Makers of battery packs and small precision metal parts need a gantry fibre laser welding machine for short runs. Packs stand on its table; flat parts come in fixtures. One operator works at the front, sees the seam enlarged, and moves the screens aside to load. The spot must oscillate to bridge uneven joints, with shielding gas at the seam. Spatter-soiled optics must be changed without realignment.

The machine stands indoors in the user's laser-safe room, beside a separate chiller. Dealers deliver and service it, so it arrives complete and is set up with ordinary tools. The maker has a general fabrication and assembly shop, and regular suppliers for machining, castings, mouldings, profiles, sheet metal, coatings, optics and electronics.

| Need | Target or limit |
|---|---|
| Volume | 150 a year |
| Weld area | 500 × 300 mm or more |
| Vertical travel; highest seam | 250 mm; 450 mm above table |
| Work with fixture | 2000 N |
| Speed | 400 mm/s level, 200 mm/s vertical |
| Repeatability | ±0.05 mm |
| Spot oscillation | 4 × 4 mm at 300 Hz |
| Laser | 1.5 kW or more, 1080 nm |
| Laser fibre | QBH plug, bend radius 100 mm or more |
| Supply | 380 V three-phase with neutral, 9 kW |
| Space in use, screens included | 2200 wide × 2000 deep × 3000 mm high |
| Mass | 700 kg at most |
| Pallet truck | 540 mm over forks, 85 mm high |
| Users' fixtures | M6 screws on a 100 mm grid |
| Connections | Chiller tubes 16 mm (laser) and 6 mm (optics), chiller alarm, room-door contact |
| Safety | ISO 11553-1, IEC 60204-1 |

---

## What the weld asks of the machine

The weld itself puts almost no force on the machine. The loads are the work's 2000 N, the weight of the moving parts, and their acceleration. Reaching 400 mm/s in 0.1 s takes 4 m/s². I estimate 71 kg for everything that moves fore and aft (Y), 26 kg for what moves sideways (X), and allow 12 kg on the vertical slide (Z).

## Which part moves, and where the fibre goes

| Choice | Taken | Alternative | Why it loses |
|---|---|---|---|
| Fore-and-aft motion | Bridge moves, work stands still | Table moves under a fixed bridge | 200 kg of work needs 800 N at 4 m/s² before the table's own mass; the bridge needs 71 × 4 = 284 N |
| Bridge section | Closed box behind the X module | X module alone | Its open U is over 50 times softer in twist; the nozzle would swing about 1 mm |
| Y drive | A screw on each side | One screw | With the saddle far over, about 200 N m of racking falls on guide blocks 100 mm apart |
| Fibre route | Over a mast | Through the drag chains | The chains bend at 60 to 78 mm; the fibre needs 100 |

Four columns stand on the table and carry the two Y modules, 1172 mm apart. The beam's underside is 723 mm above the table and the raised nozzle 542 mm, so packs with a seam at 450 mm pass below.

## Keeping the nozzle still

The beam is 150 mm square aluminium tube with 8 mm walls, faced below and in front. The saddle and head weigh 255 N. At mid-span they bend it by FL³/48EI = 0.008 mm. Twist matters more: their weight hangs about 260 mm before the beam's centre, which moves the nozzle about 0.02 mm.

The columns are 120 × 80 × 6 mm steel tube, 585 mm long. As plain cantilevers sharing 284 N, they sway 0.01 mm.

Accuracy comes from machining, without shims. The frame's pads are milled to one plane after welding. The column ends are faced and reamed after welding. Two 8 mm dowels locate each column on the table. The beam is dowelled on its left foot only, so the right foot finds its own place.

## Three axes from two sections

Each module is a U-shaped base with two profile rails, four blocks and a ball screw between them. X and Y share one section, with the motor inside. Z has a smaller one, with its motor above.

| Axis | Force needed | Rated thrust, 2π × torque × 0.9 / lead | Speed at 3000 rpm |
|---|---|---|---|
| Y | 284 N | 2 × 1357 N (2.4 N m, lead 10) | 500 mm/s |
| X | 104 N | 718 N (1.27 N m, lead 10) | 500 mm/s |
| Z | 12 × (9.81 + 4) = 166 N | 1436 N (1.27 N m, lead 5) | 250 mm/s |

The long X screw takes another 0.3 N m to spin up, which its motor has. Its 940 mm span starts to whirl near 3600 rpm (17 mm root, fixed and supported ends). The required 400 mm/s is 2400 rpm.

The head's overhang puts about 350 N on each pair of X guide blocks, far below what 20 mm blocks carry. Z's screw can be driven backwards by the head's weight, so its motor has a spring-applied brake. Each Y side has its own origin sensor, which lets the drives square the bridge.

Each fixed bearing pair stands 0.6 mm proud of its seat, so the cap still clamps a pair that is 0.5 mm under width. X's left buffer stands on a 75 mm post, which stops the side gas nozzle short of the left Y module.

## From fibre to seam

An f 100 lens makes the beam parallel. Two small moving mirrors and a fixed dichroic mirror lead it to an f 200 lens, and the camera looks down through the dichroic mirror. Even with a 16 mm sensor, the 8 inch viewer enlarges the seam 203 / 16 × 75 / 200 = 4.8 times.

Each moving mirror turns 0.36° each way, which shifts the spot 200 × tan 0.72° = 2.5 mm. At 300 Hz a mirror needs about 0.005 N m; the motor is rated 0.02. In the corners of the pattern, the beam's edge clears the nozzle's 11 mm bore by 5.5 − 3.6 − 0.9 = 1 mm.

Two dowels locate each optical block on the next, and controller offsets centre the beam. The protective window sits in a drawer held by two thumb screws. The drawer's 1.5 mm seal is squeezed into 1.2 mm. Changing the window disturbs neither lens nor mirror. Shielding gas leaves the nozzle 17 mm above the focus; how well it covers the seam is to be tested.

## Materials and processes at 150 a year

| Pieces | Material | Process and what it asks |
|---|---|---|
| Frame | S235 tube, 60 × 60 | Sawn, welded; pads milled afterwards |
| Cabinet sheet | DC01, 1.5 mm | Laser-cut, bent or rolled; doors punched for louvres |
| Table | S235, 15 mm | Laser-cut, faced, tapped, nickel plated |
| Columns | S235 tube and plate | Welded, then faced and reamed |
| Module bases, covers | 6063 | Extruded; constant section, stock left on the bases for milled seats |
| Beam | 6063 tube | Sawn, two faces milled |
| Carriages, housings, saddle, head plate | 6061 | Milled, anodised |
| Head blocks; barrel, nozzle | 6061 | Milled; turned |
| Chain trays, brackets | Stainless 304 | Laser-cut, bent |
| Mast and fibre saddle | S235, DC01 | Sawn, rolled, welded |
| Screen arm; pivot | 6061; stainless 303 | Milled; turned |
| Electrics plate; interface board | Galvanised DX51D; FR4 | Laser-cut; etched and populated |

The wide base uses 2 × 0.924 + 1.336 = 3.2 m a machine, about 480 m a year. That justifies a die, since milling it from solid bar would cut away more than half. The nozzle is made in two pieces that screw together.

Rails, screws, bearings, motors, drives, chains, optics, moving mirrors, laser source, computer and switchgear are bought.

## Power, stops and hoses

The cabinet holds a 2 kW source, the computer and the drives. The stop button and the room-door contact lie in both channels of a safety relay. It removes drive torque, drops the laser and drive contactors, opens the laser's interlock and lets the Z brake fall in. The chiller alarm and a flow switch in the head's return also open that interlock.

Cables rise inside the columns. Those for the head pass through three drag chains, with the water and gas tubes. The fibre runs in its own conduit over a rolled saddle of 120 mm radius. On the saddle it is tied only at the rear, so it lifts clear in front as the head rises.

## Building and servicing it

1. Weld and coat the cabinet; fit feet, casters and electrics.
2. Screw down the table, then the columns.
3. Build each module aside; mount Y, beam, X, saddle and Z in turn.
4. Build the head on a clean bench and mount it.
5. Fit chains, mast and screens; lay cables and fibre.

The ball nuts' blocks are screwed tight to their carriages last, with the carriage run up to the fixed bearing. Three lift-off doors open the cabinet for service. The screens swing aside for loading. The machine travels assembled and is set up with spanners and hex keys; transport locks for bridge and saddle must still be added.

## Check against the brief

| Target | Verdict |
|---|---|
| Volume | The only special dies are for profiles; the shop's hours for three machines a week must be worked out |
| Weld area | Met: 600 × 400 mm |
| Vertical travel; highest seam | Met: 320 mm; 525 mm |
| 2000 N | Strength met with the load at the front of the weld area: if only a 400 mm wide strip of the table carries it, 2000 × 265 / (400 × 15² / 6) = 35 MPa, and an estimated 50 MPa in the rail below, where S235 yields at 235 MPa; sag there to be tested |
| Speed | Met: 400 and 200 mm/s lie within the drives' 500 and 250 |
| Repeatability | To be tested |
| Oscillation | 5 × 5 mm met; 300 Hz to be tested |
| Laser | Met: 2 kW, 1080 nm |
| Fibre | QBH met; tightest bend estimated at 109 mm with Z at the top, to be tested |
| Supply | Met: source 6 kW, axes under 1 kW, controls about 0.7 kW, so under 8 of 9 kW; the fullest phase takes about 9 + 5.6 + 3 = 17.6 A, behind a 20 A breaker |
| Space | Width met, about 2000 mm; depth about 1750 mm and height 2327 mm as laid; the fibre's moving loops to be tested |
| Mass | Estimated 575 kg, perhaps 605; to be weighed |
| Pallet truck | Met: side openings 560 mm wide at their full height of 100 mm. The forks bear on the frame at 96 mm, 4 mm below the skin's edge; openings of 88 mm would let the forks in, but the edge would hang 8 mm below the frame and meet them first |
| Fixtures | Met: 81 M6 holes at 100 mm |
| Connections | Met: two 16 mm and two 6 mm water ports, sockets for chiller alarm and room door |
| Safety standards | Open: bridge and laser beam have no guard in the model. A risk assessment must settle guards, eye protection and stops before release |

These weak spots stay open; the buyer hasn't yet said whether they suit:

- The focus comes no lower than 205 mm above the table, so flat work needs a tall fixture. Columns 75 mm shorter would lower it to 130 mm and still reach 450 mm.
- The table overhangs its front rest pads by 350 mm to make room for the keyboard drawer. A full load at the front of the weld area may sag it by about a millimetre; a 20 mm table would bend less than half as much, for 61 kg more.
- The weld area lies 65 mm right of the table's middle.
- The knee recess is only 205 mm deep.

design.py (build123d, millimetres) builds the pieces and their assembly, and ends with product, the parts list, where each made piece names the folder of its shop programs. Its other words: bodies: what moves as one, the first standing still; joins: how the copies of a body hold; joints: a tree, each at 0 in the pose drawn; holds_by: the pair that keeps a setting, or hand, or load; stops: copies that meet at the end of a range; couples: gears, screws, belts and cables; cables: drawn only; order: each copy with the way it comes from, and how far; show: about six seconds of the product at work; carries: the load of its use; yearly: how many are made in a year; spec: the ratings, loads, sizes and flows of such a product; drives: what moves each axis; tools: tool points with their payload; unit: two parts of one bought reducer or screw. Part 1 of 5:

FILE: design.py
"""Three-axis gantry fibre laser welder with a two-mirror wobble head."""

import math
from contextlib import contextmanager
from functools import cache
from types import SimpleNamespace as Sizes

from build123d import *


# ---------------------------------------------------------------- sizes: cabinet
WIDTH, DEPTH, CORNER = 1400, 1120, 60
SHEET = 1.5
SKIRT_Z, LEDGE_Z, TABLE_Z, TABLE_T, TABLE_CHAMFER = 80, 614, 707, 15, 1
FORK_W, FORK_H = 570, 20  # each side skin's lower edge is cut back to above the frame's underside, so a pallet truck lifts the frame
KNEE_X, KNEE_Y, KNEE_R = 390, -355, 10
REAR_X = 600  # seam between side skin and rear panel
BAND_IN, BAND_GAP, BAND_CLEAR = 20, 352, 3
DOOR_W, DOOR_H, DOOR_DEEP, DOOR_Z = 600, 366, 22, 351
DOOR_GAP, DOOR_TILT = 2, 20  # the gap is less than the pegs are high, so a locked door can't be lifted off
LOCKS, LOCK_D, LOCK_FLATS, LOCK_SQUARE = [(x, 143) for x in (-184, 184)], 19, 16, 8
DOOR_EARTH = (250, 100)
PEGS_X, PEG_IN = (-220, 220), 13.5  # two screw heads on the lower jamb are pegs for the door's flange
CATCH_IN, CATCH_D = 9, 8  # a magnet on the upper jamb keeps an unlocked door shut
LOUVRE = Sizes(l=62, w=16, h=6)
LOUVRES = [(148 * (i - 1.5), -30 * k) for i in range(4) for k in range(5)]
SWITCH_X, SWITCH_Z, SWITCH_W, SWITCH_H, SWITCH_DEEP = 512, 417, 72, 268, 42
SWITCHES = [(0, 100 - 50 * k) for k in range(5)]
SWITCH_SCREWS = [(x, y) for x in (-24, 24) for y in (-122, 0, 122)]
FANS, FAN_HOLES = [(-450, 470), (450, 470)], 105  # rear panel
PORTS = [(-540 + 45 * k, 230) for k in range(5)]  # water in and out for the source and for the head, and gas
UNIONS = {"Source": (PORTS[:2], 25, 16), "Head": (PORTS[2:], 16, 6)}  # places, thread, tube
GLANDS = {"Mains": ((420, 230), 25, 14), "Fibre": ((520, 300), 63, 22)}  # place, thread, cable; the fibre's is split, and its hole passes the QBH plug
MAIN_SWITCH_AT, INTERLOCKS = (345, 570), [(-450, 310), (-400, 310)]  # sockets for the room's door and the chiller's alarm
FIXTURE_HOLES = [(100 * i, 100 * k) for i in range(-4, 5) for k in range(-5, 4)]  # M6, blind
# Welded frame
TUBE, TUBE_WALL, TAPPED_WALL, TUBE_R = 60, 3, 4, 6
FRAME_X, FRAME_Y, CROSS_Y = 630, 490, (-190, 150, 490)
SOLE_Z, SOLE_T, SOLE_Y, PAD_T = 80, 16, 430, 12
FLOOR_Z = SOLE_Z + SOLE_T + TUBE
POST_LEN = TABLE_Z - TABLE_T - PAD_T - TUBE - FLOOR_Z
RAIL_Z = FLOOR_Z + POST_LEN + TUBE / 2
CASTER_Y, CASTER_HOLES, CASTER_TRAIL, WHEEL_D = 386, (54, 72), 25, 64  # a caster swivels past its raised foot
PAD_SCREWS, RESTS_X = (-40, 40), (-210, 210)
DRAWER_W, DRAWER_DEEP, DRAWER_H, DRAWER_Z, DRAWER_OUT = 684, 290, 46, 628, 180
WALL_Y, KEYS_HOLE = -226, (0, -240, 20)  # the wall behind the drawer, and the keyboard lead's way
SLIDE_T, SLIDE_LEN, SLIDE_Y, SLIDE_HOLES, RUNNER_HOLES = 13, 250, -390, (-40, 100), (-80, 60)
# Electrics
PANEL_X, PANEL_Z, PANEL_W, PANEL_H, PANEL_T = 380, 350, 560, 330, 2
PANEL_STUDS, FRAME_EARTH_Z = [(y, z) for y in CROSS_Y[:2] for z in (-10, 150)], 300
DRIVES_X, DRIVE_Y, DRIVE_TABS = (-250, -130, -70, -10), 70, 80
FILTER_AT, FILTER_TABS = (60, 70), 62
BOARD_AT, BOARD, BOARD_HOLES, BOARD_UP = (195, 60), (150, 100), (140, 90), 10
BOARD_PLUGS = {"Y left": (-52, 36), "Y right": (-32, 36), "X": (-9, 36), "Z": (17, 36), "state": (44, 36), "24 V": (-55, -36), "laser": (-4, -42), "valve": (34, -42), "PC": (60, -2)}
DUCT_Y, DIN_Y, DIN_LEN, DIN_SCREWS, EARTH_AT = -40, -110, 550, (-240, 240), (255, 140)
SOURCE_AT, SOURCE, SOURCE_FEET = (-330, -10), (440, 520, 150), (466, 480)
PC_AT, PC, PC_FEET = (110, -20), (300, 380, 175), (326, 240)
WOBBLER_AT, WOBBLER, WOBBLER_FEET, WOBBLER_PLUGS = (120, 330), (200, 110, 60), (226, 70), (-60, -20, 20, 60)
VALVE_AT, VALVE_FEET = (-360, 390), (-35, 35)

# ---------------------------------------------------------------- sizes: gantry
COLUMN_X, COLUMN_Y = 586, (-282, 442)
COLUMN, COLUMN_WALL, COLUMN_R, COLUMN_LEN = (120, 80), 6, 9, 585
FLANGE, FOOT_HOLES, CAP_HOLES = (170, 200, 15), (132, 158), (154, 128)
FOOT_PINS, CAP_PIN, BEAM_PINS = [(0, -79), (0, 79)], (77, 0), [(0, 50), (0, 130)]  # dowels
RISERS = [(s * 565, y) for s in (-1, 1) for y in (-282, 436)]  # cable ways under the columns
OUTLET_D, OUTLET_DOWN = 50, 70  # cable way in each column's rear wall
SEAT_Z = TABLE_Z + 2 * FLANGE[2] + COLUMN_LEN
Y_REAR, BRIDGE_Y, SADDLE_X, Z_TOP, HEAD_Z = 552, 190, -15, 1803, 1387
X_SEAT, X_LEN = 204, 1336
FOOT_PLATE, FOOT_T = (-80, 170), 12
BEAM_TUBE, BEAM_WALL, BEAM_LEN, BEAM_SKIM = 150, 8, 1260, 0.5  # its front and underside are milled flat and square
BEAM, BEAM_FLOOR = BEAM_TUBE - BEAM_SKIM, BEAM_WALL - BEAM_SKIM
BEAM_SCREWS = [(x, y) for x in (-25, 25) for y in (50, 130)]  # on each bridge foot
SADDLE_W, SADDLE_T, SADDLE_Z = 164, 25, (1390, 1708)
RAIL_PITCH, DOWEL, DOWEL_SEAT = 60, 4, 3.98
BUFFER_LEN = (15, 25)  # the long one faces the nut's flange; each X and Y limit sensor trips 17 or more before its buffer, and the drives stop within 16
STOP_POST = (75, 8)  # length, flats; X's left buffer stands on it, and stops the side nozzle short of the left Y module
NIP = 0.6  # a fixed pair stands this far out of its seat, and its nut's thread runs as far under it, so a pair 0.5 under width is still clamped
BEAM_EARTH, SADDLE_EARTH = (-590, 90), (67, 1660)

# The two module sections. x runs along a module from its motor end
WIDE = Sizes(
    width=170, floor=8, channel=41, seat=26, wall_top=54, axis=49, roof=90.5, deck=96, cap_t=8,
    gauge=52, rail=(20, 17.5), rail_m=5, rail_sunk=8.5, block=(76, 44, 30), block_holes=(36, 32), block_at=50, block_m=5, block_deep=6,
    carriage=180, ear=(74, 87), ear_len=160, ear_holes=(-71, 71), ear_y=80, ear_m=6, neck=76, hump=(45, 86), tunnel=(26, 73),
    seats=(81, 71), screw_d=20, lead=10, nut=(36, 46), nut_flange=(58, 44), nut_circle=47, nut_m=6,
    nut_block=(46, 50), nut_end=1, nut_holes=((24, 39), 19.5), nut_seat=80, journal=15, race=(32, 9), stub=12, clip=(12, 23, 1.3),
    face=232, motor_face=128, pocket=(144, 26, 22), coupling=(40, 140, 196), pinch=(4, 12, 14.5), lock_nut=(25, 12), cap=(46, 34), buffer=(33, 68),
    support_t=20, cover_y=33, cover_m=5, end_holes=[(y, z) for y in (-80, 80) for z in (10, 47)])
SLIM = Sizes(
    width=130, floor=6, channel=27, seat=14, wall_top=46, axis=31, roof=63, deck=69, cap_t=20,
    gauge=37, rail=(15, 15), rail_m=4, rail_sunk=5, block=(61, 34, 28), block_holes=(26, 26), block_at=38, block_m=4, block_deep=5,
    carriage=140, ear=(55, 67), ear_len=140, ear_holes=(-55.5, -18.5, 18.5, 55.5), ear_y=61, ear_m=5, neck=56, hump=(44, 61), tunnel=(19.5, 52),
    seats=(54, 50), screw_d=16, lead=5, nut=(28, 32), nut_flange=(48, 40), nut_circle=38, nut_m=5,
    nut_block=(36, 38), nut_end=-1, nut_holes=((19, 30), 15), nut_seat=56, journal=12, race=(28, 8), stub=10, clip=(8, 16, 1),
    face=0, motor_face=-80, pocket=(-70, 20, 11), coupling=(32, -70, -28), pinch=(3, 10, 11.5), lock_nut=(21, 10), cap=(42, 30), buffer=(38, 50),
    support_t=12, cover_y=25, cover_m=4, end_holes=[(y, z) for y in (-60, 60) for z in (8, 38)])
SERVO_750 = Sizes(flange=80, pilot=70, circle=90, m=6, shaft=(19, 35), length=122, grams=(2000, 700))
SERVO_400 = Sizes(flange=60, pilot=50, circle=70, m=5, shaft=(14, 30), length=110, grams=(950, 350))
SERVO_BRAKE = Sizes(**{**vars(SERVO_400), "length": 146, "grams": (1400, 400)})
# far: the floating support's face; at: the carriage's middle; sensors: (x, side)
Y = Sizes(name="Y", s=WIDE, motor=SERVO_750, length=924, far=900, rail=(242, 640), at=Y_REAR - BRIDGE_Y, travel=(-398, 2),
          sensors=[(703, 1), (333, 1), (703, -1), (787, -1)], floating=(15, 32, 9))
X = Sizes(name="X", s=WIDE, motor=SERVO_400, length=X_LEN, far=1168, rail=(254, 900), at=X_LEN / 2 + SADDLE_X, travel=(-220, 380),
          sensors=[(406, 1), (450, 1), (1060, 1)], floating=(15, 32, 9), mounts=[(x, y) for x in (300, 500, 820, 1080) for y in (-26, 26)], mount_m=8)
Z = Sizes(name="Z", s=SLIM, motor=SERVO_BRAKE, length=515, far=515, rail=(24, 480), at=Z_TOP - HEAD_Z, travel=(-5, 315),
          sensors=[(73, -1), (125, -1), (450, -1)], floating=(10, 26, 8), mounts=[(x, y) for x in (130, 220, 310) for y in (-17, 17)], mount_m=6)
FOOT_Z = SEAT_Z + WIDE.deck
BEAM_Z = FOOT_Z + FOOT_T
X_AXIS_Z = BEAM_Z + WIDE.width / 2
SADDLE_Y = X_SEAT - WIDE.deck
Z_SEAT = SADDLE_Y - SADDLE_T
PLATE_Y = Z_SEAT - SLIM.deck

# Drag chains: section, pitch, bend radius, and the straight runs at the fixed and the moving end
Y_CHAIN = Sizes(width=70, height=48, pitch=45, radius=76, fixed=565, moving=250, outer=True)
X_CHAIN = Sizes(width=70, height=48, pitch=45, radius=78, fixed=1000, moving=315, outer=True)
Z_CHAIN = Sizes(width=72, height=36, pitch=48, radius=60, fixed=200, moving=470, outer=False)
CHAIN_HOLES, CHAIN_END = [(18, -15), (18, 15)], 3
Y_CHAIN_AT, X_CHAIN_AT, Z_CHAIN_Z = (-740, 450), (-705, 285), 1837
TRAY_T, SHELF_T, BRACKET_T, CHAIN_PLATE_T = 2, 3, 4, 3
SHELF_X, SHELF_Y, SHELF_LIP = (-792, -652), (-372, 552), 16
TROUGH_X, TROUGH_W, TROUGH_SCREWS = (-720, 620), 92, [(x, y) for x in (-480, 0, 480) for y in (-40, 40)]
MAST_AT, MAST_Z, MAST_LEN, STEM_LEN, MAST_TOP = (-74, 150), 1628, 460, 330, 2300
MAST_D, MAST_WALL, STEM_D, STEM_WALL, MAST_COLLAR = 28, 3, 21.3, 2, (38, 24)
ARCH_R, ARCH_ANGLE, ARCH_W, ARCH_SIDE, CONDUIT_D = 120, 46, 26, 24, 22
ARCH_TIES = (34, 28)  # degrees behind the crown; before them the conduit is free, and lifts out of the arch as the head rises
CLAMP, CLAMP_SCREWS = (50, 66, 76), [(x, z) for x in (-18, 18) for z in (14, 62)]

# ---------------------------------------------------------------- sizes: head
PLATE_T, PLATE_Z, PLATE_KNEE, PLATE_W = 12, (1125, 1457), 1310, (134, 96)
NOZZLE_Y, BEAM_LINE = -76, 1165
BODY_H, BODY_D, BODY_X = 64, 58, (-70, 65)  # the head's pieces lie about the nozzle's axis, z = 0 on the beam line
FIBRE_AT, BLOCK = (-100, -60), 60
CHAMBER_D, GALVO_D, LENS_D = 36, 28, 30  # inside the head
# Optics. A lens's flat face lies its back focal length from its focus; the beam is 14 across
COLLIMATOR_BACK, FOCUS_DEEP = 95, 20  # f 100 collimates; f 200, this deep in its block, focuses 17 below the nozzle, and Z sets that on the work
WOBBLE = 0.36  # degrees of a mirror each way: 5 by 5 at the work; in the corners the beam's edge stays 1 from the nozzle's bore
GALVO_LEN, GALVO_FLANGE, GALVO_PIN = 70, (36, 30, 33), (16.2, 2, 4)  # flange: diameter, from, to; pin: radius, diameter, length
HEAD_SCREWS = [(x, z) for x in (-38, 38) for z in (-23, 23)]
LINK_SCREWS = [(y, z) for y in (-22, 22) for z in (-22, 22)]
STACK, STACK_SCREWS, STACK_H = (72, 58), [(x, y) for x in (-29, 29) for y in (-13, 13)], (23, 20, 12)
COLLIMATOR_H, COLLAR_H, GALVO_BOX = 85, 28, (-25, 53, 58)
BARREL_D, BARREL_LEN, NOZZLE_LEN, NOZZLE_SEAM = 60, 146, 144, 62
# Two dowels locate each block of the head on the next
STACK_PINS, LINK_PINS, SPACER_PINS = [(-29, 22), (29, 22)], [(0, -22), (0, 22)], [(-38, 0), (38, 0)]
COLLIMATOR_PINS, COLLAR_PINS = [(0, -23), (0, 23)], [(-9, -22), (9, 22)]
WATER_AT, RODS_X, ROD_D, BARS_Z = (57, -23), (-85, -155), 8, (-60, -128)
LAMP_AT = (49, 1282)
LEAD_HOLE, HEAD_CLIP, CLIP_UP = 12, (-53, 1720), 17

# ---------------------------------------------------------------- sizes: monitors
WAVE_GAP = 1.4
ARM_Z, ARM_REACH, ARM_LEN, ARM_W, ARM_T = 946, 66, 266, 56, 20
ARM_SWING = (-83, 88)  # its stops keep the screens off the column and out of the bridge's way
STOP_PIN = Sizes(d=6, length=20, at=21.5, sunk=3, groove=(6.5, 5))  # tight in the boss, clocked by the bracket, in a groove under the arm
ARM_BRACKET, ARM_SCREWS = (124, 76, 80, 4), [(y, z) for y in (-25, 25) for z in (-22, -62)]
BOSS_H, POST_D, MONITOR_POST, MONITOR_TURN, VESA = 12, 28, 450, -13, 75
MONITOR, MONITOR_Z = (466, 278, 45), 1178
VIEWER, VIEWER_Z = (205, 158, 33), 1396
MOUNT = (44, 56, 36)
TIE_X, TIE_Z, TIE_UP, TIE_SCREW = 130, 1060, 11, -10  # cable ties behind the arm and the column

# ---------------------------------------------------------------- sizes: threads (pitch, clearance hole, head, head height)
METRIC = {3: (0.5, 3.4, 5.5, 3), 4: (0.7, 4.5, 7, 4), 5: (0.8, 5.5, 8.5, 5), 6: (1, 6.6, 10, 6), 8: (1.25, 9, 13, 8), 10: (1.5, 11, 16, 10), 16: (2, 17.5, 24, 16)}
COUNTERBORE = {3: 6.5, 4: 8, 5: 9.5, 6: 11, 8: 15, 10: 18}
CLINCH = {3: (4.2, 6.3, 1.5), 6: (8.7, 11, 4)}  # clinch nuts: hole, body, height
TAPPING_PILOT, LEAD_IN = 3.3, 0.5
PINS = {"Fine dowel": (2.5, 8), "Small dowel": (3, 8), "Large dowel": (8, 16)}  # diameter, length; half lies in each piece
PRESSED, SLIPPED = -0.02, 0.05  # a dowel's reamed holes
UP, DOWN, LEFT, RIGHT, FRONT, BACK = (0, 0, 1), (0, 0, -1), (-1, 0, 0), (1, 0, 0), (0, -1, 0), (0, 1, 0)
CUT = Mode.SUBTRACT


# ================================================================ features
def grid(a, b, x=0, y=0):
    """The four corners of a rectangle a by b about (x, y)."""
    return [(x + i * a / 2, y + k * b / 2) for i in (-1, 1) for k in (-1, 1)]


def ring(circle, count=4, start=45):
    turns = [math.radians(start + 360 * k / count) for k in range(count)]
    return [(circle / 2 * math.cos(t), circle / 2 * math.sin(t)) for t in turns]


def on_x(x, points):
    return [(x, y, z) for y, z in points]


def on_y(y, points):
    return [(x, y, z) for x, z in points]


def on_z(z, points):
    return [(x, y, z) for x, y in points]


def shifted(points, a=0, b=0):
    return [(p[0] + a, p[1] + b, *p[2:]) for p in points]


def both_sides(half):
    """An outline that is symmetric about its second axis, from its right half."""
    return [*half, *[(-p[0], *p[1:]) for p in reversed(half)]]


def rectangle(a0, a1, b0, b1, r=0):
    return [(a0, b0, r), (a1, b0, r), (a1, b1, r), (a0, b1, r)]


def centred(a, b, r=0):
    return rectangle(-a / 2, a / 2, -b / 2, b / 2, r)


def facing(point, way):
    return Plane(point, z_dir=way).location


def outline(corners):
    """A sketch through corners (a, b) or (a, b, radius)."""
    with BuildSketch() as sketch:
        Polygon(*[c[:2] for c in corners], align=None)
        for a, b, r in (c for c in corners if len(c) > 2 and c[2]):
            fillet(sketch.vertices().sort_by_distance((a, b, 0))[0], r)
    return sketch.sketch


def strip(path, t):
    """The corners of a sheet's section: path is one face, with that face's bend radii, and the metal lies to its left."""
    ways = [(Vector(b[:2]) - Vector(a[:2])).normalized() for a, b in zip(path, path[1:])]
    other = []
    for k, p in enumerate(path):
        a, b = ways[max(k - 1, 0)], ways[min(k, len(ways) - 1)]
        q = Vector(p[:2]) + Vector(-a.Y - b.Y, a.X + b.X) * (t / (1 + a.dot(b)))
        other.append((q.X, q.Y, p[2] - math.copysign(t, a.cross(b).Z) if len(p) > 2 else 0))
    return [*path, *reversed(other)]


def prism(axis, start, end, corners, mode=Mode.ADD):
    """Extrudes an outline along X (drawn in y, z), Y (in x, z) or Z (in x, y)."""
    plane, way = {"X": (Plane.YZ.offset(start), RIGHT), "Y": (Plane.XZ.offset(-start), BACK), "Z": (Plane.XY.offset(start), UP)}[axis]
    extrude(plane * outline(corners), end - start, dir=way, mode=mode)


def turned(corners, at=Location(), mode=Mode.ADD):
    """Revolves an outline of (radius, z) about the z axis of a place."""
    plane = Plane(at)
    section = Plane(plane.origin, x_dir=plane.x_dir, z_dir=-plane.y_dir)
    revolve(section * outline(corners), Axis(plane.origin, plane.z_dir), mode=mode)


def block(x, y, z, mode=Mode.ADD):
    with Locations((min(x), min(y), min(z))):
        Box(abs(x[1] - x[0]), abs(y[1] - y[0]), abs(z[1] - z[0]), align=Align.MIN, mode=mode)


def pegs(points, way, d, length):
    with Locations(*[facing(p, way) for p in points]):
        Cylinder(d / 2, length, align=(Align.CENTER, Align.CENTER, Align.MIN))


def hexagon(z0, z1, flats):
    prism("Z", z0, z1, ring(flats / math.cos(math.pi / 6), 6, 0))


def holes(points, way, d, depth):
    """Holes into the face that looks along way."""
    with Locations(*[facing(p, way) for p in points]):
        Cylinder(d / 2, depth, align=(Align.CENTER, Align.CENTER, Align.MAX), mode=CUT)


def seats(points, way, d, depth):
    """Holes that locate something, with a lead-in."""
    holes(points, way, d, depth)
    with Locations(*[facing(p, way) for p in points]):
        Cone(d / 2, d / 2 + LEAD_IN, LEAD_IN, align=(Align.CENTER, Align.CENTER, Align.MAX), mode=CUT)


def pin_holes(points, way, name, fit, depth=None):
    d, length = PINS[name]
    seats(points, way, d + fit, depth or length / 2 + 1.5)


def cleared(points, way, m, depth):
    holes(points, way, METRIC[m][1], depth)


def tapped(points, way, m, depth):
    """Blind threads; the tap drill goes three pitches deeper."""
    pitch = METRIC[m][0]
    holes(points, way, m, depth)
    holes(points, way, round(m - pitch, 1), depth + 3 * pitch)


def counterbored(points, way, m, depth, sunk):
    cleared(points, way, m, depth)
    holes(points, way, COUNTERBORE[m], sunk)


def countersunk(points, way, m, depth):
    cleared(points, way, m, depth)
    with Locations(*[facing(p, way) for p in points]):
        Cone(0.5 * m, 1.12 * m, 0.62 * m, align=(Align.CENTER, Align.CENTER, Align.MAX), mode=CUT)


def box_tube(a, b, wall, r, length):
    prism("Z", 0, length, centred(a, b, r))
    prism("Z", 0, length, centred(a - 2 * wall, b - 2 * wall, r - wall), CUT)


def pan(a, b, deep, top=None, t=SHEET):
    """A panel a by b with its face on z = 0 and four flanges folded down; the corners are notched."""
    for axis, across, along, first in (("Y", a, b, deep), ("X", b, a, top or deep)):
        path = [(across / 2, -first), (across / 2, 0, 2 * t), (-across / 2, 0, 2 * t), (-across / 2, -deep)]
        prism(axis, -along / 2 + 2 * t, along / 2 - 2 * t, strip(path, t))


# ================================================================ the list of pieces
PIECES, SHAPES = {}, {}
WHITE, BLUE, BLACK = "#e2e2e6 paint", "#1478be paint", "#1c1c1e paint"
ANODISED, BLACK_ANODISED, NICKEL = "#d4d4d8 anodised aluminium", "#1c1c1e anodised aluminium", "nickel"
S235, DC01, STAINLESS, AL6061, AL6063 = "mild steel S235", "steel DC01", "stainless steel 304", "aluminium 6061-T6", "aluminium 6063-T6"


def listed(name, entry):
    def enter(function):
        PIECES[name], SHAPES[name] = entry, cache(function)
        return SHAPES[name]
    return enter


def made(name, material, finish, **more):
    return listed(name, {"folder": name.lower().replace(" ", "_"), "material": material, "finish": finish, **more})


def bought(name, sold_as, finish=None, grams=None, **more):
    return listed(name, {"bought": sold_as, **{k: v for k, v in {"finish": finish, "grams": grams, **more}.items() if v is not None}})


def threads(points, way, d, depth, pitch=None, male=False):
    """A bought unit's threads, from points on a face that looks along way: holes go in, studs stand out."""
    run = Vector(way) * (depth if male else -depth)
    return [{"male": male, "d": d, "pitch": pitch or METRIC[d][0], "from": list(p), "to": list(Vector(p) + run)} for p in points]


# ================================================================ fasteners
def make_screw(standard, d, length):
    pitch, _, head, high = METRIC.get(d, (0, 0, 8, 3.4))
    tip = min(0.12 * d, 0.6)
    shank = [(0, -length), (d / 2 - tip, -length), (d / 2, tip - length)]
    corners, top, key = {
        "ISO4762": ([*shank, (d / 2, 0), (head / 2, 0), (head / 2, 0.9 * high), (0.45 * head, high), (0, high)], high, 0.8 * d),
        "ISO7380": ([*shank, (d / 2, 0), (0.875 * d, 0), (0.875 * d, 0.1 * d), (0.7 * d, 0.35 * d), (0.39 * d, 0.55 * d), (0, 0.55 * d)], 0.55 * d, 0.6 * d),
        "ISO10642": ([*shank, (d / 2, -0.62 * d), (1.12 * d, 0), (0, 0)], 0, 0.62 * d),
        "ISO4026": ([*shank, (d / 2, 0), (0, 0)], 0, 0.5 * d),
        "TAPPING": ([(0, -length), (0.4, -length), (d / 2, 0.8 * d - length), (d / 2, 0), (4, 0), (4, 2), (2.6, 3.4), (0, 3.4)], 3.4, 0.6 * d),
    }[standard]
    with BuildPart() as screw:
        turned(corners)
        prism("Z", top - 0.42 * d, top, ring(key * 1.155, 6, 0), CUT)
    return screw.part


def make_nut(d, flats, high):
    with BuildPart() as nut:
        hexagon(0, high, flats)
        holes([(0, 0, high)], UP, d, high)
    return nut.part


def make_ring(bore, outside, high):
    with BuildPart() as washer:
        turned(rectangle(bore / 2, outside / 2, 0, high))
    return washer.part


def make_e_clip(groove, outside, thick):
    with BuildPart() as clip:
        turned(rectangle(groove / 2, outside / 2, 0, thick))
        block((0, outside), (-0.42 * groove, 0.42 * groove), (0, thick), CUT)
    return clip.part


def make_dowel(d, length):
    r, lead = d / 2, d / 10
    with BuildPart() as dowel:
        turned([(0, 0), (r - lead, 0), (r, lead), (r, length - lead), (r - lead, length), (0, length)])
    return dowel.part


for _name, (_d, _length) in {"Dowel": (DOWEL, 12), **PINS}.items():
    bought(_name, f"ISO2338 {_d}x{_length}")(lambda d=_d, length=_length: make_dowel(d, length))


def make_clinch_nut(m):
    shank, body, high = CLINCH[m]
    with BuildPart() as nut:
        turned([(m / 2, -0.9), (shank / 2, -0.9), (shank / 2, 0), (body / 2, 0), (body / 2, high), (m / 2, high)])
    return nut.part


def make_locking_nut(d, flats, high, crown):
    with BuildPart() as nut:
        hexagon(0, high, flats)
        turned([(0, high), (0.47 * flats, high), (0.4 * flats, crown), (0, crown)])
        holes([(0, 0, crown)], UP, d, crown)
    return nut.part


STUD_FLANGE = 0.8


@bought("Weld stud", "weld stud ISO 13918 PT M6x12", "steel", 3, material=S235, threads=threads([(0, 0, STUD_FLANGE)], UP, 6, 12, male=True))
def make_weld_stud():
    with BuildPart() as stud:
        turned([(0, 0), (3.75, 0), (3.75, STUD_FLANGE), (3, STUD_FLANGE), (3, STUD_FLANGE + 11.4), (2.4, STUD_FLANGE + 12), (0, STUD_FLANGE + 12)])
    return stud.part


@bought("Wing screw", "wing screw DIN 316 M6x12", "blackened steel", 9, threads=threads([(0, 0, 0)], DOWN, 6, 12, male=True))
def make_wing_screw():
    with BuildPart() as screw:
        turned([(0, -12), (2.4, -12), (3, -11.4), (3, 0), (6, 0), (5, 8), (0, 8)])
        prism("Y", -1.2, 1.2, both_sides([(5, 1), (17, 7, 3), (13, 18, 3), (3, 7)]))
    return screw.part


bought("Clinch nut M3", "CLINCH M3")(lambda: make_clinch_nut(3))
bought("Clinch nut M6", "CLINCH M6")(lambda: make_clinch_nut(6))
bought("Locking nut M4", "ISO10511 M4")(lambda: make_locking_nut(4, 7, 3.2, 5))
bought("Locking nut M5", "ISO7040 M5")(lambda: make_locking_nut(5, 8, 4.7, 6.2))
bought("Thin nut M8", "ISO4035 M8")(lambda: make_nut(8, 13, 4))
bought("Large washer", "large washer ISO 7093, 5.3 x 15", "zinc steel", 1.5)(lambda: make_ring(5.3, 15, 1.2))
bought("Washer M6", "ISO7089 M6")(lambda: make_ring(6.4, 12, 1.6))
bought("Lock washer", "serrated lock washer DIN 6798 A, M6", "zinc steel", 0.3)(lambda: make_ring(6.4, 11, 0.7))
bought("Nut M6", "ISO4032 M6")(lambda: make_nut(6, 10, 5.2))
bought("Thin nut M16", "ISO4035 M16")(lambda: make_nut(16, 24, 8))
bought("Washer M10", "ISO7089 M10")(lambda: make_ring(10.5, 20, 2))
bought("Nylon washer", "NYLON M16")(lambda: make_ring(17, 30, 3))
bought("Wave washer", "wave washer 17 x 30 x 0.3, three waves, free height 2.5", "steel", 1, material="spring steel")(lambda: make_ring(17, 30, WAVE_GAP))
bought("Standoff", "STANDOFF M3x10")(lambda: make_ring(3, 4.2, 10))
bought("Wide clip", "DIN6799 12")(lambda: make_e_clip(*WIDE.clip))
bought("Slim clip", "DIN6799 8")(lambda: make_e_clip(*SLIM.clip))


# ================================================================ frame
def frame_tube(length, wall=TUBE_WALL):
    with BuildPart() as tube:
        box_tube(TUBE, TUBE, wall, TUBE_R, length)
    return tube.part


SIDE_LEN, CROSS_LEN = 2 * FRAME_Y + TUBE, 2 * FRAME_X - TUBE
DRAWER_RAIL = (-FRAME_Y - TUBE / 2, CROSS_Y[0] - TUBE / 2)


@made("Top rail", S235, WHITE)
def make_top_rail():
    return frame_tube(SIDE_LEN)


@made("Bottom rail", S235, WHITE)
def make_bottom_rail():
    with BuildPart() as rail:
        add(frame_tube(SIDE_LEN))
        holes(on_y(-TUBE / 2, [(0, TUBE / 2), (0, SIDE_LEN - TUBE / 2)]), FRONT, 20, TUBE_WALL)  # the feet's stems pass
    return rail.part


@made("Cross rail", S235, WHITE)
def make_cross_rail():
    return frame_tube(CROSS_LEN)


@made("Frame post", S235, WHITE)
def make_frame_post():
    return frame_tube(POST_LEN)


@made("Drawer rail", S235, WHITE)
def make_drawer_rail():
    with BuildPart() as rail:
        add(frame_tube(DRAWER_RAIL[1] - DRAWER_RAIL[0], TAPPED_WALL))
        holes(on_x(TUBE / 2, [(0, SLIDE_Y - DRAWER_RAIL[0] + y) for y in SLIDE_HOLES]), RIGHT, 4, TAPPED_WALL)
    return rail.part


@made("Sole plate", S235, WHITE)
def make_sole_plate():
    with BuildPart() as plate:
        prism("Z", 0, SOLE_T, centred(84, 190, 10))
        holes([(0, FRAME_Y - SOLE_Y, SOLE_T)], UP, 16, SOLE_T)
        holes(on_z(SOLE_T, grid(*CASTER_HOLES, 0, CASTER_Y - SOLE_Y)), UP, 6, SOLE_T)
    return plate.part


@made("Table pad", S235, WHITE)
def make_table_pad():  # all pads are milled to one plane after welding, and these are then drilled and tapped
    with BuildPart() as pad:
        prism("Z", 0, PAD_T, centred(38, 120, 5))
        holes([(0, y, PAD_T) for y in PAD_SCREWS], UP, 8, PAD_T)
    return pad.part


@made("Rest pad", S235, WHITE)
def make_rest_pad():
    with BuildPart() as pad:
        prism("Z", 0, PAD_T, centred(60, 38, 5))
    return pad.part


# ================================================================ cabinet
HALF_W, HALF_D = WIDTH / 2, DEPTH / 2
SKIN_Z = (SKIRT_Z, LEDGE_Z - SHEET)
OPENING = shifted(centred(DOOR_W + 2 * DOOR_GAP, DOOR_H + 2 * DOOR_GAP, 2), 0, DOOR_Z)
CORNER_POSTS = grid(2 * FRAME_X, 2 * FRAME_Y)
PANEL_POSTS = [(PANEL_X - TUBE / 2, y) for y in CROSS_Y[:2]]
FLOOR_BOLTS = [*grid(*SOURCE_FEET, *SOURCE_AT), *grid(*PC_FEET, *PC_AT), *grid(*WOBBLER_FEET, *WOBBLER_AT), *[(VALVE_AT[0] + x, VALVE_AT[1]) for x in VALVE_FEET]]


def plan(inset):
    """The cabinet's outline, with its knee recess."""
    return both_sides([(KNEE_X + inset, KNEE_Y + inset), (KNEE_X + inset, inset - HALF_D, KNEE_R - inset),
                       (HALF_W - inset, inset - HALF_D, CORNER - inset), (HALF_W - inset, HALF_D - inset, CORNER - inset)])


def side_skin():
    with BuildPart() as skin:
        prism("Z", *SKIN_Z, strip([*plan(0)[:4], (REAR_X, HALF_D)], SHEET))
        prism("X", HALF_W - SHEET, HALF_W, OPENING, CUT)
        prism("X", HALF_W - SHEET, HALF_W, both_sides([(FORK_W / 2 + FORK_H, SKIRT_Z), (FORK_W / 2, SKIRT_Z + FORK_H, 10)]), CUT)
    return skin.part


@made("Right skin", DC01, WHITE)
def make_right_skin():
    with BuildPart() as skin:
        add(side_skin())
        prism("Y", -HALF_D, SHEET - HALF_D, shifted(centred(SWITCH_W - 2 * SHEET, SWITCH_H - 2 * SHEET, 1), SWITCH_X, SWITCH_Z), CUT)
    return skin.part


@made("Left skin", DC01, WHITE)
def make_left_skin():
    with BuildPart() as skin:
        add(side_skin())
        mirror(about=Plane.YZ, mode=Mode.REPLACE)
    return skin.part


@made("Knee panel", DC01, WHITE)
def make_knee_panel():
    with BuildPart() as panel:
        prism("Y", 0, SHEET, rectangle(-KNEE_X - SHEET, KNEE_X + SHEET, *SKIN_Z))
    return panel.part


@made("Rear panel", DC01, WHITE)
def make_rear_panel():
    with BuildPart() as panel:
        with BuildSketch(Plane.XZ):
            add(outline(rectangle(-REAR_X, REAR_X, *SKIN_Z)))
            add(outline(OPENING), mode=CUT)
            with Locations(*FANS):
                for k in range(-4, 5):
                    with Locations((0, 12 * k)):
                        SlotOverall(2 * round(math.sqrt(58 ** 2 - (12 * k) ** 2)), 8, mode=CUT)
                with Locations(*grid(FAN_HOLES, FAN_HOLES)):
                    Circle(2.4, mode=CUT)
            for spots, thread, _ in UNIONS.values():
                with Locations(*spots):
                    Circle(thread / 2 + 0.25, mode=CUT)
            for at, thread, _ in GLANDS.values():
                with Locations(at):
                    Circle(thread / 2 + 0.25, mode=CUT)
            with Locations(*INTERLOCKS):
                Circle(8.25, mode=CUT)
            with Locations(MAIN_SWITCH_AT):
                Circle(11.25, mode=CUT)
        extrude(amount=SHEET)
    return panel.part


@made("Floor", DC01, WHITE)
def make_floor():
    with BuildPart() as floor:
        prism("Z", 0, SHEET, plan(SHEET))
        for x, y in CORNER_POSTS + PANEL_POSTS:
            prism("Z", 0, SHEET, shifted(centred(TUBE + 1, TUBE + 1, TUBE_R), x, y), CUT)
        holes(on_z(SHEET, FLOOR_BOLTS), UP, CLINCH[6][0], SHEET)
    return floor.part


@made("Ledge", DC01, WHITE)
def make_ledge():  # a tongue under the drawer shuts the electrics off from the knee recess
    inner, tongue = FRAME_X + TUBE / 2 + 0.5, DRAWER_W / 2 + SLIDE_T + TUBE
    with BuildPart() as ledge:
        prism("Z", 0, SHEET, plan(0))
        prism("Z", 0, SHEET, both_sides([(tongue, DRAWER_RAIL[1] - 1, TUBE_R), (tongue, KNEE_Y + 25, TUBE_R), (inner, KNEE_Y + 25, TUBE_R), (inner, FRAME_Y + TUBE / 2 + 0.5, TUBE_R)]), CUT)
        holes([(*KEYS_HOLE[:2], SHEET)], UP, KEYS_HOLE[2], SHEET)
        for x in (-FRAME_X, FRAME_X):
            prism("Z", 0, SHEET, shifted(centred(TUBE + 1, TUBE + 1, TUBE_R), x, -FRAME_Y), CUT)
    return ledge.part


BAND_H = TABLE_Z - TABLE_T - LEDGE_Z - BAND_CLEAR


@made("Band", DC01, BLUE)
def make_band():
    x, y, r = HALF_W - BAND_IN, HALF_D - BAND_IN, CORNER - BAND_IN
    with BuildPart() as band:
        prism("Z", -BAND_H / 2, BAND_H / 2, strip([(BAND_GAP, -y), (x, -y, r), (x, y, r), (BAND_GAP, y)], SHEET))
    return band.part


@made("Rear band", DC01, BLUE)
def make_rear_band():
    with BuildPart() as band:
        prism("Y", -SHEET, 0, centred(2 * BAND_GAP, BAND_H))
    return band.part


@made("Drawer wall", DC01, WHITE)
def make_drawer_wall():
    with BuildPart() as wall:
        prism("Y", 0, SHEET, centred(DRAWER_W + 2 * SLIDE_T - 2, BAND_H))
    return wall.part


def louvre_hood():
    l, w, h = LOUVRE.l / 2, LOUVRE.w / 2, LOUVRE.h
    with BuildPart() as hood:
        prism("X", -l, l, [(-w, 0), (w, 0), (-w, h)])
        prism("Y", -w, w, [(-l, 0), (l, 0), (l - h, h), (h - l, h)], Mode.INTERSECT)
    return hood.part


def double_d(play=0):
    """The section of a cam lock's barrel: its flats keep it from turning."""
    with BuildSketch() as section:
        Circle((LOCK_D + play) / 2)
        Rectangle(LOCK_FLATS + play, 2 * LOCK_D, mode=Mode.INTERSECT)
    return section.sketch


@made("Door", DC01, WHITE)
def make_door():
    hood, lock_hole = louvre_hood(), double_d(0.4)
    with BuildPart() as door:
        pan(DOOR_W, DOOR_H, DOOR_DEEP - 2, DOOR_DEEP)
        with Locations(*LOUVRES):
            add(hood)
        with Locations(*on_z(-SHEET, LOUVRES)):
            add(hood, mode=CUT)
        for at in LOCKS:
            extrude(Pos(*at) * lock_hole, SHEET, dir=DOWN, mode=CUT)
        holes([(x, -DOOR_H / 2, -PEG_IN) for x in PEGS_X], FRONT, 9, SHEET)
    return door.part


@made("Jamb", DC01, WHITE)
def make_jamb():  # a Z strip behind the opening's top and bottom edges
    with BuildPart() as jamb:
        prism("X", -DOOR_W / 2, DOOR_W / 2, strip([(14, -DOOR_DEEP), (0, -DOOR_DEEP, SHEET), (0, -SHEET, 2 * SHEET), (-10, -SHEET)], SHEET))
        holes([(x, 0, -PEG_IN) for x in PEGS_X], BACK, TAPPING_PILOT, SHEET)
        cleared([(0, CATCH_IN, -DOOR_DEEP)], UP, 3, SHEET)
    return jamb.part


@bought("Door catch", "rod pot magnet 8 mm, 12 N, tapped M3", NICKEL, 7, threads=threads([(0, 0, 0)], DOWN, 3, 6))
def make_door_catch():
    with BuildPart() as catch:
        pegs([(0, 0, 0)], UP, CATCH_D, DOOR_DEEP - SHEET)
        holes([(0, 0, 0)], DOWN, 3, 6)
    return catch.part


CAM_DOWN, CAM_T = DOOR_DEEP + SHEET, 3
LOCK_TAIL = CAM_DOWN + CAM_T - 0.3  # the square is shorter than the cam is thick, so the screw clamps the cam


@bought("Cam lock", "quarter-turn cam lock, barrel 19 x 16, square 8", "chrome", 45, threads=threads([(0, 0, 0)], DOWN, LOCK_D, 16, 1, True) + threads([(0, 0, -LOCK_TAIL)], DOWN, 5, 9))
def make_cam_lock():
    barrel = double_d()
    with BuildPart() as lock:
        turned([(0, -CAM_DOWN), (7, -CAM_DOWN), (7, 0), (14, 0), (14, 2), (11, 4), (7, 4), (7, 2), (0, 2)])
        extrude(barrel, 16, dir=DOWN)
        prism("Z", -LOCK_TAIL, -CAM_DOWN, centred(LOCK_SQUARE, LOCK_SQUARE, 1))
        block((-1, 1), (-5, 5), (-6, 2), CUT)
        holes([(0, 0, -LOCK_TAIL)], DOWN, 5, 9)
    return lock.part


bought("Lock nut", "cam lock nut M19x1", "zinc steel", 8, threads=threads([(0, 0, 4)], UP, LOCK_D, 4, 1))(lambda: make_nut(LOCK_D, 24, 4))


@made("Lock cam", DC01, "zinc steel")
def make_lock_cam():
    with BuildPart() as cam:
        prism("Z", 0, CAM_T, rectangle(-10, 10, -10, 40, 8))
        prism("Z", 0, CAM_T, centred(LOCK_SQUARE + 0.3, LOCK_SQUARE + 0.3, 0.5), CUT)
    return cam.part


@made("Switch box", DC01, WHITE)
def make_switch_box():
    with BuildPart() as box:
        pan(SWITCH_W, SWITCH_H, SWITCH_DEEP)
        holes(on_z(0, SWITCHES), UP, 22.5, SHEET)
        holes(on_z(0, SWITCH_SCREWS), UP, CLINCH[3][0], SHEET)
    return box.part


@made("Switch plate", STAINLESS, "#55575b paint")
def make_switch_plate():
    with BuildPart() as plate:
        prism("Z", 0, 1, centred(SWITCH_W - 8, SWITCH_H - 8, 2))
        holes(on_z(1, SWITCHES), UP, 22.3, 1)
        cleared(on_z(1, SWITCH_SCREWS), UP, 3, 1)
    return plate.part


SWITCH_THREAD = threads([(0, 0, 0)], DOWN, 22, 14, 1, True)
STOP = "emergency stop 22 mm with guard, two break contacts 24 V 6 A"
BUTTON = "push button 22 mm, make contact 24 V 6 A"


def switch_body(rim):
    turned([(0, -44), (9.5, -44), (9.5, -14), (11, -14), (11, 0), *rim])
    block((-6, 6), (-0.4, 0.4), (-50, -44))


@bought("Stop guard", STOP, "#f0c420 plastic", 60, threads=SWITCH_THREAD)
def make_stop_guard():
    with BuildPart() as guard:
        switch_body([(18, 0), (18, 1), (0, 1)])
        turned([(0, 1), (18, 1), (18, 4), (30, 4), (30, 36), (27, 36), (27, 7), (0, 7)])
        for s in (-1, 1):
            prism("Y", s * 12, s * 31, [(-31, 37), (-16, 22, 8), (16, 22, 8), (31, 37)], CUT)
    return guard.part


@bought("Stop button", STOP, "#d2282d plastic", 15)
def make_stop_button():
    with BuildPart() as button:
        turned([(0, 7), (11, 7), (11, 22), (20, 24), (20, 33, 3), (0, 36)])
    return button.part


@bought("Selector", "selector switch 22 mm, two positions, 24 V 6 A", "black plastic", 45, threads=SWITCH_THREAD)
def make_selector():
    with BuildPart() as selector:
        switch_body([(15, 0), (15, 9), (13, 11), (13, 14), (0, 14)])
        with Locations(Pos(0, 0, 21) * Rot(0, 0, 40)):
            Box(7, 28, 14)
    return selector.part


@bought("Button bezel", BUTTON, "#6a6c70 plastic", 35, threads=SWITCH_THREAD)
def make_button_bezel():
    with BuildPart() as bezel:
        switch_body([(15, 0), (15, 10), (13, 12), (13, 6), (0, 6)])
    return bezel.part


@bought("Start button", BUTTON, "#22a884 plastic", 5)
def make_start_button():
    with BuildPart() as button:
        turned([(0, 6), (12.8, 6), (12.8, 13, 1), (0, 13)])
    return button.part


@bought("Main switch", "main switch 400 V 32 A, four poles, padlockable handle, 22 mm centre mounting", "#f0c420 plastic", 90, threads=SWITCH_THREAD)
def make_main_switch():
    with BuildPart() as handle:
        prism("Z", 0, 4, centred(64, 64, 4))
        turned([(0, -14), (11, -14), (11, 4), (29, 4), (29, 16, 2), (0, 16)])
        prism("Z", 16, 32, centred(12, 56, 4))
        holes(on_x(6, [(-18, 24), (18, 24)]), RIGHT, 8, 12)  # for padlocks
    return handle.part


@bought("Main contacts", "contact block 400 V 32 A, four poles, for the main switch", "#9a9da2 plastic", 160, threads=threads([(0, 0, 0)], UP, 22, 14, 1))
def make_main_contacts():
    with BuildPart() as contacts:
        prism("Z", -56, 0, centred(54, 50, 3))
        holes([(0, 0, 0)], UP, 22, 14)
    return contacts.part


@bought("Interlock socket", "M12 panel socket with keyed plug, four poles, 24 V 4 A, thread M16", "black plastic", 30, threads=threads([(0, 0, 0)], DOWN, 16, 12, 1.5, True))
def make_interlock_socket():
    with BuildPart() as socket:
        turned([(0, -12), (8, -12), (8, 4), (7.5, 4), (7.5, 28, 2), (0, 28)])
        hexagon(0, 4, 19)
    return socket.part


bought("Switch nut", "switch ring nut M22x1", "black plastic", 3, threads=threads([(0, 0, 6)], UP, 22, 6, 1))(lambda: make_nut(22, 27, 6))

FOOT, CASTER = "levelling foot 90, stem M16, with rubber pad", "heavy-duty swivel caster 64, nylon wheel, 250 kg"


@bought("Foot", FOOT, "#8a8c90 paint", 520, threads=threads([(0, 0, 56)], UP, 16, 74, male=True))
def make_foot():
    with BuildPart() as foot:
        turned([(0, 8), (43, 8), (43, 18, 3), (13, 33), (8, 33), (8, 129), (7, 130), (0, 130)])
        hexagon(33, 44, 22)
        hexagon(45, 56, 22)
    return foot.part


@bought("Foot pad", FOOT, "#e8641e plastic", 50)
def make_foot_pad():
    with BuildPart() as pad:
        turned([(0, 0), (43, 0, 2), (43, 8), (0, 8)])
    return pad.part


AXLE_Z = WHEEL_D / 2 + 1  # the feet carry; the wheels just clear the floor


@bought("Caster fork", CASTER, "zinc steel", 330)
def make_caster_fork():
    with BuildPart() as fork:
        prism("Z", SOLE_Z - 3, SOLE_Z, centred(70, 90, 8))
        pegs([(0, 0, SOLE_Z - 10)], UP, 54, 7)
        prism("X", -19, 19, [(-24, SOLE_Z - 10), (-24, 60), (CASTER_TRAIL - 8, AXLE_Z - 12, 8), (CASTER_TRAIL + 12, AXLE_Z - 12, 8), (CASTER_TRAIL + 8, SOLE_Z - 10)])
        block((-16, 16), (-40, 60), (0, SOLE_Z - 13), CUT)
        pegs([(-25, CASTER_TRAIL, AXLE_Z)], RIGHT, 8, 50)
        pegs([(19, CASTER_TRAIL, AXLE_Z), (-24, CASTER_TRAIL, AXLE_Z)], RIGHT, 14, 5)
        cleared(on_z(SOLE_Z, grid(*CASTER_HOLES)), UP, 6, 3)
    return fork.part


@bought("Caster wheel", CASTER, "#cfc8ac plastic", 110)
def make_caster_wheel():
    with BuildPart() as wheel:
        turned([(4.05, -15.5), (10, -15.5), (12, -11), (24, -11), (25, -14), (WHEEL_D / 2, -14, 6), (WHEEL_D / 2, 14, 6), (25, 14), (24, 11), (12, 11), (10, 15.5), (4.05, 15.5)],
               facing((0, CASTER_TRAIL, AXLE_Z), RIGHT))
    return wheel.part


PAD_HOLES = [(s * FRAME_X, y + k) for s in (-1, 1) for y in COLUMN_Y for k in PAD_SCREWS]
COLUMNS = [(s * COLUMN_X, y) for s in (-1, 1) for y in COLUMN_Y]

@made("Table", S235, NICKEL)
def make_table():  # its top is milled flat
    with BuildPart() as table:
        prism("Z", -TABLE_T, 0, centred(WIDTH, DEPTH, CORNER))
        chamfer(table.edges().group_by(Axis.Z)[-1], TABLE_CHAMFER)
        holes([p for at in COLUMNS for p in on_z(0, grid(*FOOT_HOLES, *at))], UP, 10, TABLE_T)
        countersunk(on_z(0, PAD_HOLES), UP, 8, TABLE_T)  # under the column feet
        holes(on_z(0, RISERS), UP, OUTLET_D, TABLE_T)
        tapped(on_z(0, FIXTURE_HOLES), UP, 6, 9)
        pin_holes([p for at in COLUMNS for p in on_z(0, shifted(FOOT_PINS, *at))], UP, "Large dowel", PRESSED)
    return table.part


# ================================================================ keyboard drawer
DRAWER_Y = BAND_IN - HALF_D - 3


@made("Drawer front", DC01, BLUE)
def make_drawer_front():
    with BuildPart() as front:
        pan(2 * BAND_GAP - 4, BAND_H - 3, 14)
    return front.part


@made("Drawer tray", DC01, BLUE)
def make_drawer_tray():
    half, r = DRAWER_W / 2, 2 * SHEET
    with BuildPart() as tray:
        prism("Y", 0, DRAWER_DEEP - r, strip([(-half, DRAWER_H), (-half, 0, r), (half, 0, r), (half, DRAWER_H)], SHEET))
        prism("X", r - half, half - r, strip([(0, 0), (DRAWER_DEEP, 0, r), (DRAWER_DEEP, DRAWER_H)], SHEET))
        cleared(on_x(half, [(SLIDE_Y + y - DRAWER_Y - SHEET, RAIL_Z - DRAWER_Z) for y in RUNNER_HOLES]), RIGHT, 4, DRAWER_W)
    return tray.part


SLIDE = "ball-bearing drawer slide 250, 35 x 13"


@bought("Slide channel", SLIDE, "zinc steel", 130)
def make_slide_channel():  # its back is on x = 0
    half = SLIDE_LEN / 2
    with BuildPart() as channel:
        block((0, 10), (-half, half), (-17.5, 17.5))
        block((1.5, 10), (-half, half - 2), (-12.1, 12.1), CUT)
        for s in (-1, 1):
            block((1.5, 4), (half - 7 - DRAWER_OUT - 5, half - 7 - DRAWER_OUT), (s * 6, s * 12.1))  # outer stop
        cleared(on_x(1.5, [(y, 0) for y in SLIDE_HOLES]), RIGHT, 4, 1.5)
    return channel.part


@bought("Slide runner", SLIDE, "zinc steel", 90, threads=threads(on_x(SLIDE_T, [(y, 0) for y in RUNNER_HOLES]), RIGHT, 4, 6))
def make_slide_runner():
    half = SLIDE_LEN / 2
    with BuildPart() as runner:
        block((4.5, SLIDE_T), (-half, half - 2), (-12, 12))
        for s in (-1, 1):
            block((2, 4.5), (half - 7, half - 2), (s * 6, s * 12))
        holes(on_x(SLIDE_T, [(y, 0) for y in RUNNER_HOLES]), RIGHT, 4, 6)
        holes(on_x(SLIDE_T, [(y, 0) for y in SLIDE_HOLES]), RIGHT, 10, SLIDE_T)
    return runner.part


@bought("Keyboard", "USB keyboard with touch pad", "black plastic", 550)
def make_keyboard():
    with BuildPart() as keyboard:
        prism("Z", 0, 16, centred(440, 135, 8))
        with Locations((-55, 0, 18)), GridLocations(19, 19, 16, 6):
            Box(16, 16, 4)
        block((115, 205), (-40, 40), (15, 16), CUT)
    return keyboard.part


# ================================================================ inside the cabinet
@made("Backplate", "galvanised steel DX51D", "zinc steel")
def make_backplate():
    units = [*[(x, DRIVE_Y + s * DRIVE_TABS) for x in DRIVES_X for s in (-1, 1)], *[(FILTER_AT[0], FILTER_AT[1] + s * FILTER_TABS) for s in (-1, 1)],
             *[(x, y) for x in DIN_SCREWS for y in (DUCT_Y, DIN_Y)]]
    with BuildPart() as plate:
        prism("Z", 0, PANEL_T, centred(PANEL_W, PANEL_H, 5))
        cleared([(*EARTH_AT, PANEL_T)], UP, 6, PANEL_T)
        holes(on_z(PANEL_T, PANEL_STUDS), UP, 8.5, PANEL_T)  # they clear the studs' flanges
        holes(on_z(PANEL_T, units), UP, TAPPING_PILOT, PANEL_T)
        holes(on_z(PANEL_T, grid(*BOARD_HOLES, *BOARD_AT)), UP, 4.2, PANEL_T)
    return plate.part


@bought("Earth lug", "crimp ring lug M6 for the earth wire, 6 mm2", "brass", 3)
def make_earth_lug():
    with BuildPart() as lug:
        prism("Z", 0, 1, rectangle(-18, 6, -6, 6, 5))
        pegs([(-24, 0, 3)], RIGHT, 6, 12)
        holes([(0, 0, 1)], UP, 6.4, 1)
    return lug.part


def tabbed_unit(width, length, high, tabs):
    """A case on a mounting tab at each end."""
    block((-width / 2, width / 2), (-length / 2, length / 2), (0, high))
    block((-12, 12), (-tabs - 7, tabs + 7), (0, 2))
    holes([(0, -tabs, 2), (0, tabs, 2)], UP, 4.8, 2)


def servo_drive():
    with BuildPart() as drive:
        tabbed_unit(50, 146, 140, DRIVE_TABS)
        for k in range(3):
            block((-23 + 5 * k, -20.5 + 5 * k), (-73, 73), (6, 140), CUT)  # heat sink
        for y in ((-68, -38), (-32, -2), (4, 34), (40, 70)):  # plugs: motor, encoder, supply, safe torque off with brake output
            block((0, 18), y, (140, 152))
    return drive.part


bought("Drive 750", "AC servo drive 750 W, 230 V 4.2 A, safe torque off", "#2b2d31 plastic", 1100)(servo_drive)
bought("Drive 400", "AC servo drive 400 W, 230 V 2.8 A, safe torque off", "#2b2d31 plastic", 900)(servo_drive)


@bought("Mains filter", "three-phase mains filter 400 V 20 A", "aluminium", 900)
def make_mains_filter():
    with BuildPart() as unit:
        tabbed_unit(50, 108, 70, FILTER_TABS)
        for s in (-1, 1):
            block((-20, 20), (s * 36, s * 52), (70, 84))
    return unit.part


@bought("Wire duct", "slotted wire duct 30 x 50", "#9a9da2 plastic", 260)
def make_wire_duct():
    with BuildPart() as duct:
        block((-270, 270), (-15, 15), (0, 50))
        block((-270, 270), (-13, 13), (2, 50), CUT)
        with Locations((0, 0, 32)), GridLocations(20, 0, 26, 1):
            Box(8, 30, 36, mode=CUT)
        holes([(x, 0, 2) for x in DIN_SCREWS], UP, 4.8, 2)
    return duct.part


@bought("DIN rail", "top-hat rail EN 60715 35 x 7.5", "zinc steel", 170)
def make_din_rail():
    with BuildPart() as rail:
        prism("X", -DIN_LEN / 2, DIN_LEN / 2, both_sides([(13.5, 0), (13.5, 6.5), (17.5, 6.5), (17.5, 7.5), (12.5, 7.5), (12.5, 1)]))
        holes([(x, 0, 1) for x in DIN_SCREWS], UP, 4.8, 1)
    return rail.part


def din_unit(width, high):
    """A case that clips on a 35 mm rail, with a row of terminals above and below."""
    with BuildPart() as unit:
        prism("X", -width / 2, width / 2, both_sides([(17.5, 7.5), (17.5, 6.5), (17, 6.5), (17.5, 4), (45, 4), (45, high - 18), (23, high - 18), (23, high)]))
        count = int(width // 11)
        holes([(11 * (k - (count - 1) / 2), y, high - 18) for k in range(count) for y in (-35, 35)], UP, 5, 4)
    return unit.part


DIN_UNITS = {  # name: place on the rail, width, height, what it is, grams
    "Earth terminals": (253, 40, 50, "terminal block, five ways with earth, 400 V 32 A", 120),
    "Breaker": (195, 72, 76, "circuit breaker with residual-current trip, four poles, 400 V C20", 450),
    "Drive breaker": (130, 53, 76, "circuit breaker, three poles, 400 V C10", 340),
    "Contactor": (79, 45, 92, "contactor 400 V 25 A with mirror contact, coil 24 V", 380),
    "Laser contactor": (32, 45, 92, "contactor 400 V 25 A with mirror contact, coil 24 V, for the laser", 380),
    "Safety relay": (-15, 45, 114, "two-channel safety relay 24 V with monitored reset, six safety contacts and a signal contact", 320),
    "Brake relay": (-47, 16, 76, "relay 24 V 6 A with diode, coil 24 V, on a rail socket", 60),
    "Computer relay": (-65, 16, 76, "relay 230 V 8 A, two poles, coil 24 V, on a rail socket", 60),
    "Supply 24 V": (-107, 63, 120, "power supply 230 V to 24 V 10 A with fuse", 1000),
    "Fuse terminals": (-157, 34, 62, "fused terminal block, six ways, 24 V, fuses 2 A", 110),
    "Signal terminals": (-193, 34, 50, "terminal block, twelve ways, 24 V 10 A", 140),
    "Control breaker": (-229, 35, 76, "circuit breaker, one pole and neutral, 230 V C6", 220),
    "Supply 12 V": (-260, 23, 100, "power supply 230 V to 12 V 1.6 A with fuse", 190),
}
for _name, (_, _width, _high, _sold_as, _grams) in DIN_UNITS.items():
    bought(_name, _sold_as, "#c9cbc8 plastic", _grams)(lambda w=_width, h=_high: din_unit(w, h))


@made("Interface board", "FR4", "green plastic")
def make_interface_board():
    with BuildPart() as board:
        prism("Z", 0, 1.6, centred(*BOARD))
        holes(on_z(1.6, grid(*BOARD_HOLES)), UP, 3.2, 1.6)
    return board.part


def floor_unit(size, feet):
    """A case with a mounting flange along each side, and vents in its front."""
    a, b, high = size
    block((-a / 2, a / 2), (-b / 2, b / 2), (0, high))
    block((-feet[0] / 2 - 10, feet[0] / 2 + 10), (-feet[1] / 2 - 15, feet[1] / 2 + 15), (0, 3))
    cleared(on_z(3, grid(*feet)), UP, 6, 3)
    with Locations((-a / 5, -b / 2, high / 2)), GridLocations(12, 0, 10, 1):
        Box(6, 6, high - 50, mode=CUT)


@bought("Laser source", "fibre laser source 2 kW, 1080 nm, water cooled, 380 V 6 kW, with interlock, enable, gate and 0-10 V inputs", "#33363b paint", 36000)
def make_laser_source():
    with BuildPart() as source:
        floor_unit(SOURCE, SOURCE_FEET)
        pegs(on_y(SOURCE[1] / 2, [(-170, 72), (-125, 72), (10, 72), (60, 72), (110, 72)]), BACK, 22, 22)  # water in and out, control, interlock, power
        pegs([(170, SOURCE[1] / 2, 110)], BACK, 30, 40)  # fibre
    return source.part


@bought("Computer", "industrial PC 230 V 250 W with four-axis motion card, laser gate and 0-10 V output", "#c8c9c4 paint", 9000)
def make_computer():
    with BuildPart() as computer:
        floor_unit(PC, PC_FEET)
        for x in (-100, -40, 20, 80):
            block((x - 20, x + 20), (PC[1] / 2, PC[1] / 2 + 12), (110, 130))
    return computer.part


@bought("Wobble controller", "two-channel wobble controller 230 V 100 W, with +-15 V 3 A supply and +-10 V galvo commands", "#33363b paint", 1400)
def make_wobble_controller():
    with BuildPart() as controller:
        floor_unit(WOBBLER, WOBBLER_FEET)
        pegs([(x, 0, WOBBLER[2]) for x in WOBBLER_PLUGS], UP, 16, 12)  # galvo supply, galvo commands, PC, mains
    return controller.part


FLOW_SWITCH_LEN = 60


@bought("Flow switch", "water flow switch 24 V, shut above 1 l/min, push-in stem and socket for 6 mm tube", "black plastic", 45)
def make_flow_switch():
    with BuildPart() as switch:
        turned([(2, -14), (3.1, -14), (3.1, 0), (9, 0), (9, FLOW_SWITCH_LEN), (3.1, FLOW_SWITCH_LEN), (3.1, FLOW_SWITCH_LEN - 14), (2, FLOW_SWITCH_LEN - 14)])
        block((6, 18), (-6, 6), (15, 45))
    return switch.part


VALVE_OUTLETS = (-10, 10)


@bought("Gas valve", "solenoid valve 24 V 5 W with pressure regulator and switch, one inlet and two outlets for 6 mm tube", "#3a3d42 paint", 520)
def make_gas_valve():
    with BuildPart() as valve:
        block((-45, 45), (-20, 20), (0, 3))
        block((-22, 22), (-25, 25), (3, 90))
        pegs([(0, -8, 90)], UP, 30, 38)
        pegs([(0, 25, 72)], BACK, 14, 12)
        pegs([(x, -25, 72) for x in VALVE_OUTLETS], FRONT, 14, 12)
        cleared([(x, 0, 3) for x in VALVE_FEET], UP, 6, 3)
    return valve.part


@bought("Fan", "axial fan 120 x 38, 24 V 5 W", "black plastic", 260)
def make_fan():
    with BuildPart() as fan:
        prism("Z", 0, 38, centred(120, 120, 7))
        holes([(0, 0, 38)], UP, 114, 38)
        pegs([(0, 0, 3)], UP, 44, 35)
        with PolarLocations(0, 4), Locations((39, 0, 36)):
            Box(40, 5, 4)
        with PolarLocations(0, 7), Locations(Pos(36, 0, 18) * Rot(40, 0, 0)):
            Box(36, 30, 1.5)
        holes(on_z(0, grid(FAN_HOLES, FAN_HOLES)), DOWN, 4.3, 38)
    return fan.part


def union(thread, tube):
    with BuildPart() as port:
        pegs([(0, 0, -20)], UP, thread, 38)
        hexagon(0, 6, thread + 6)
        holes([(0, 0, 18)], UP, tube + 0.2, 38)
    return port.part
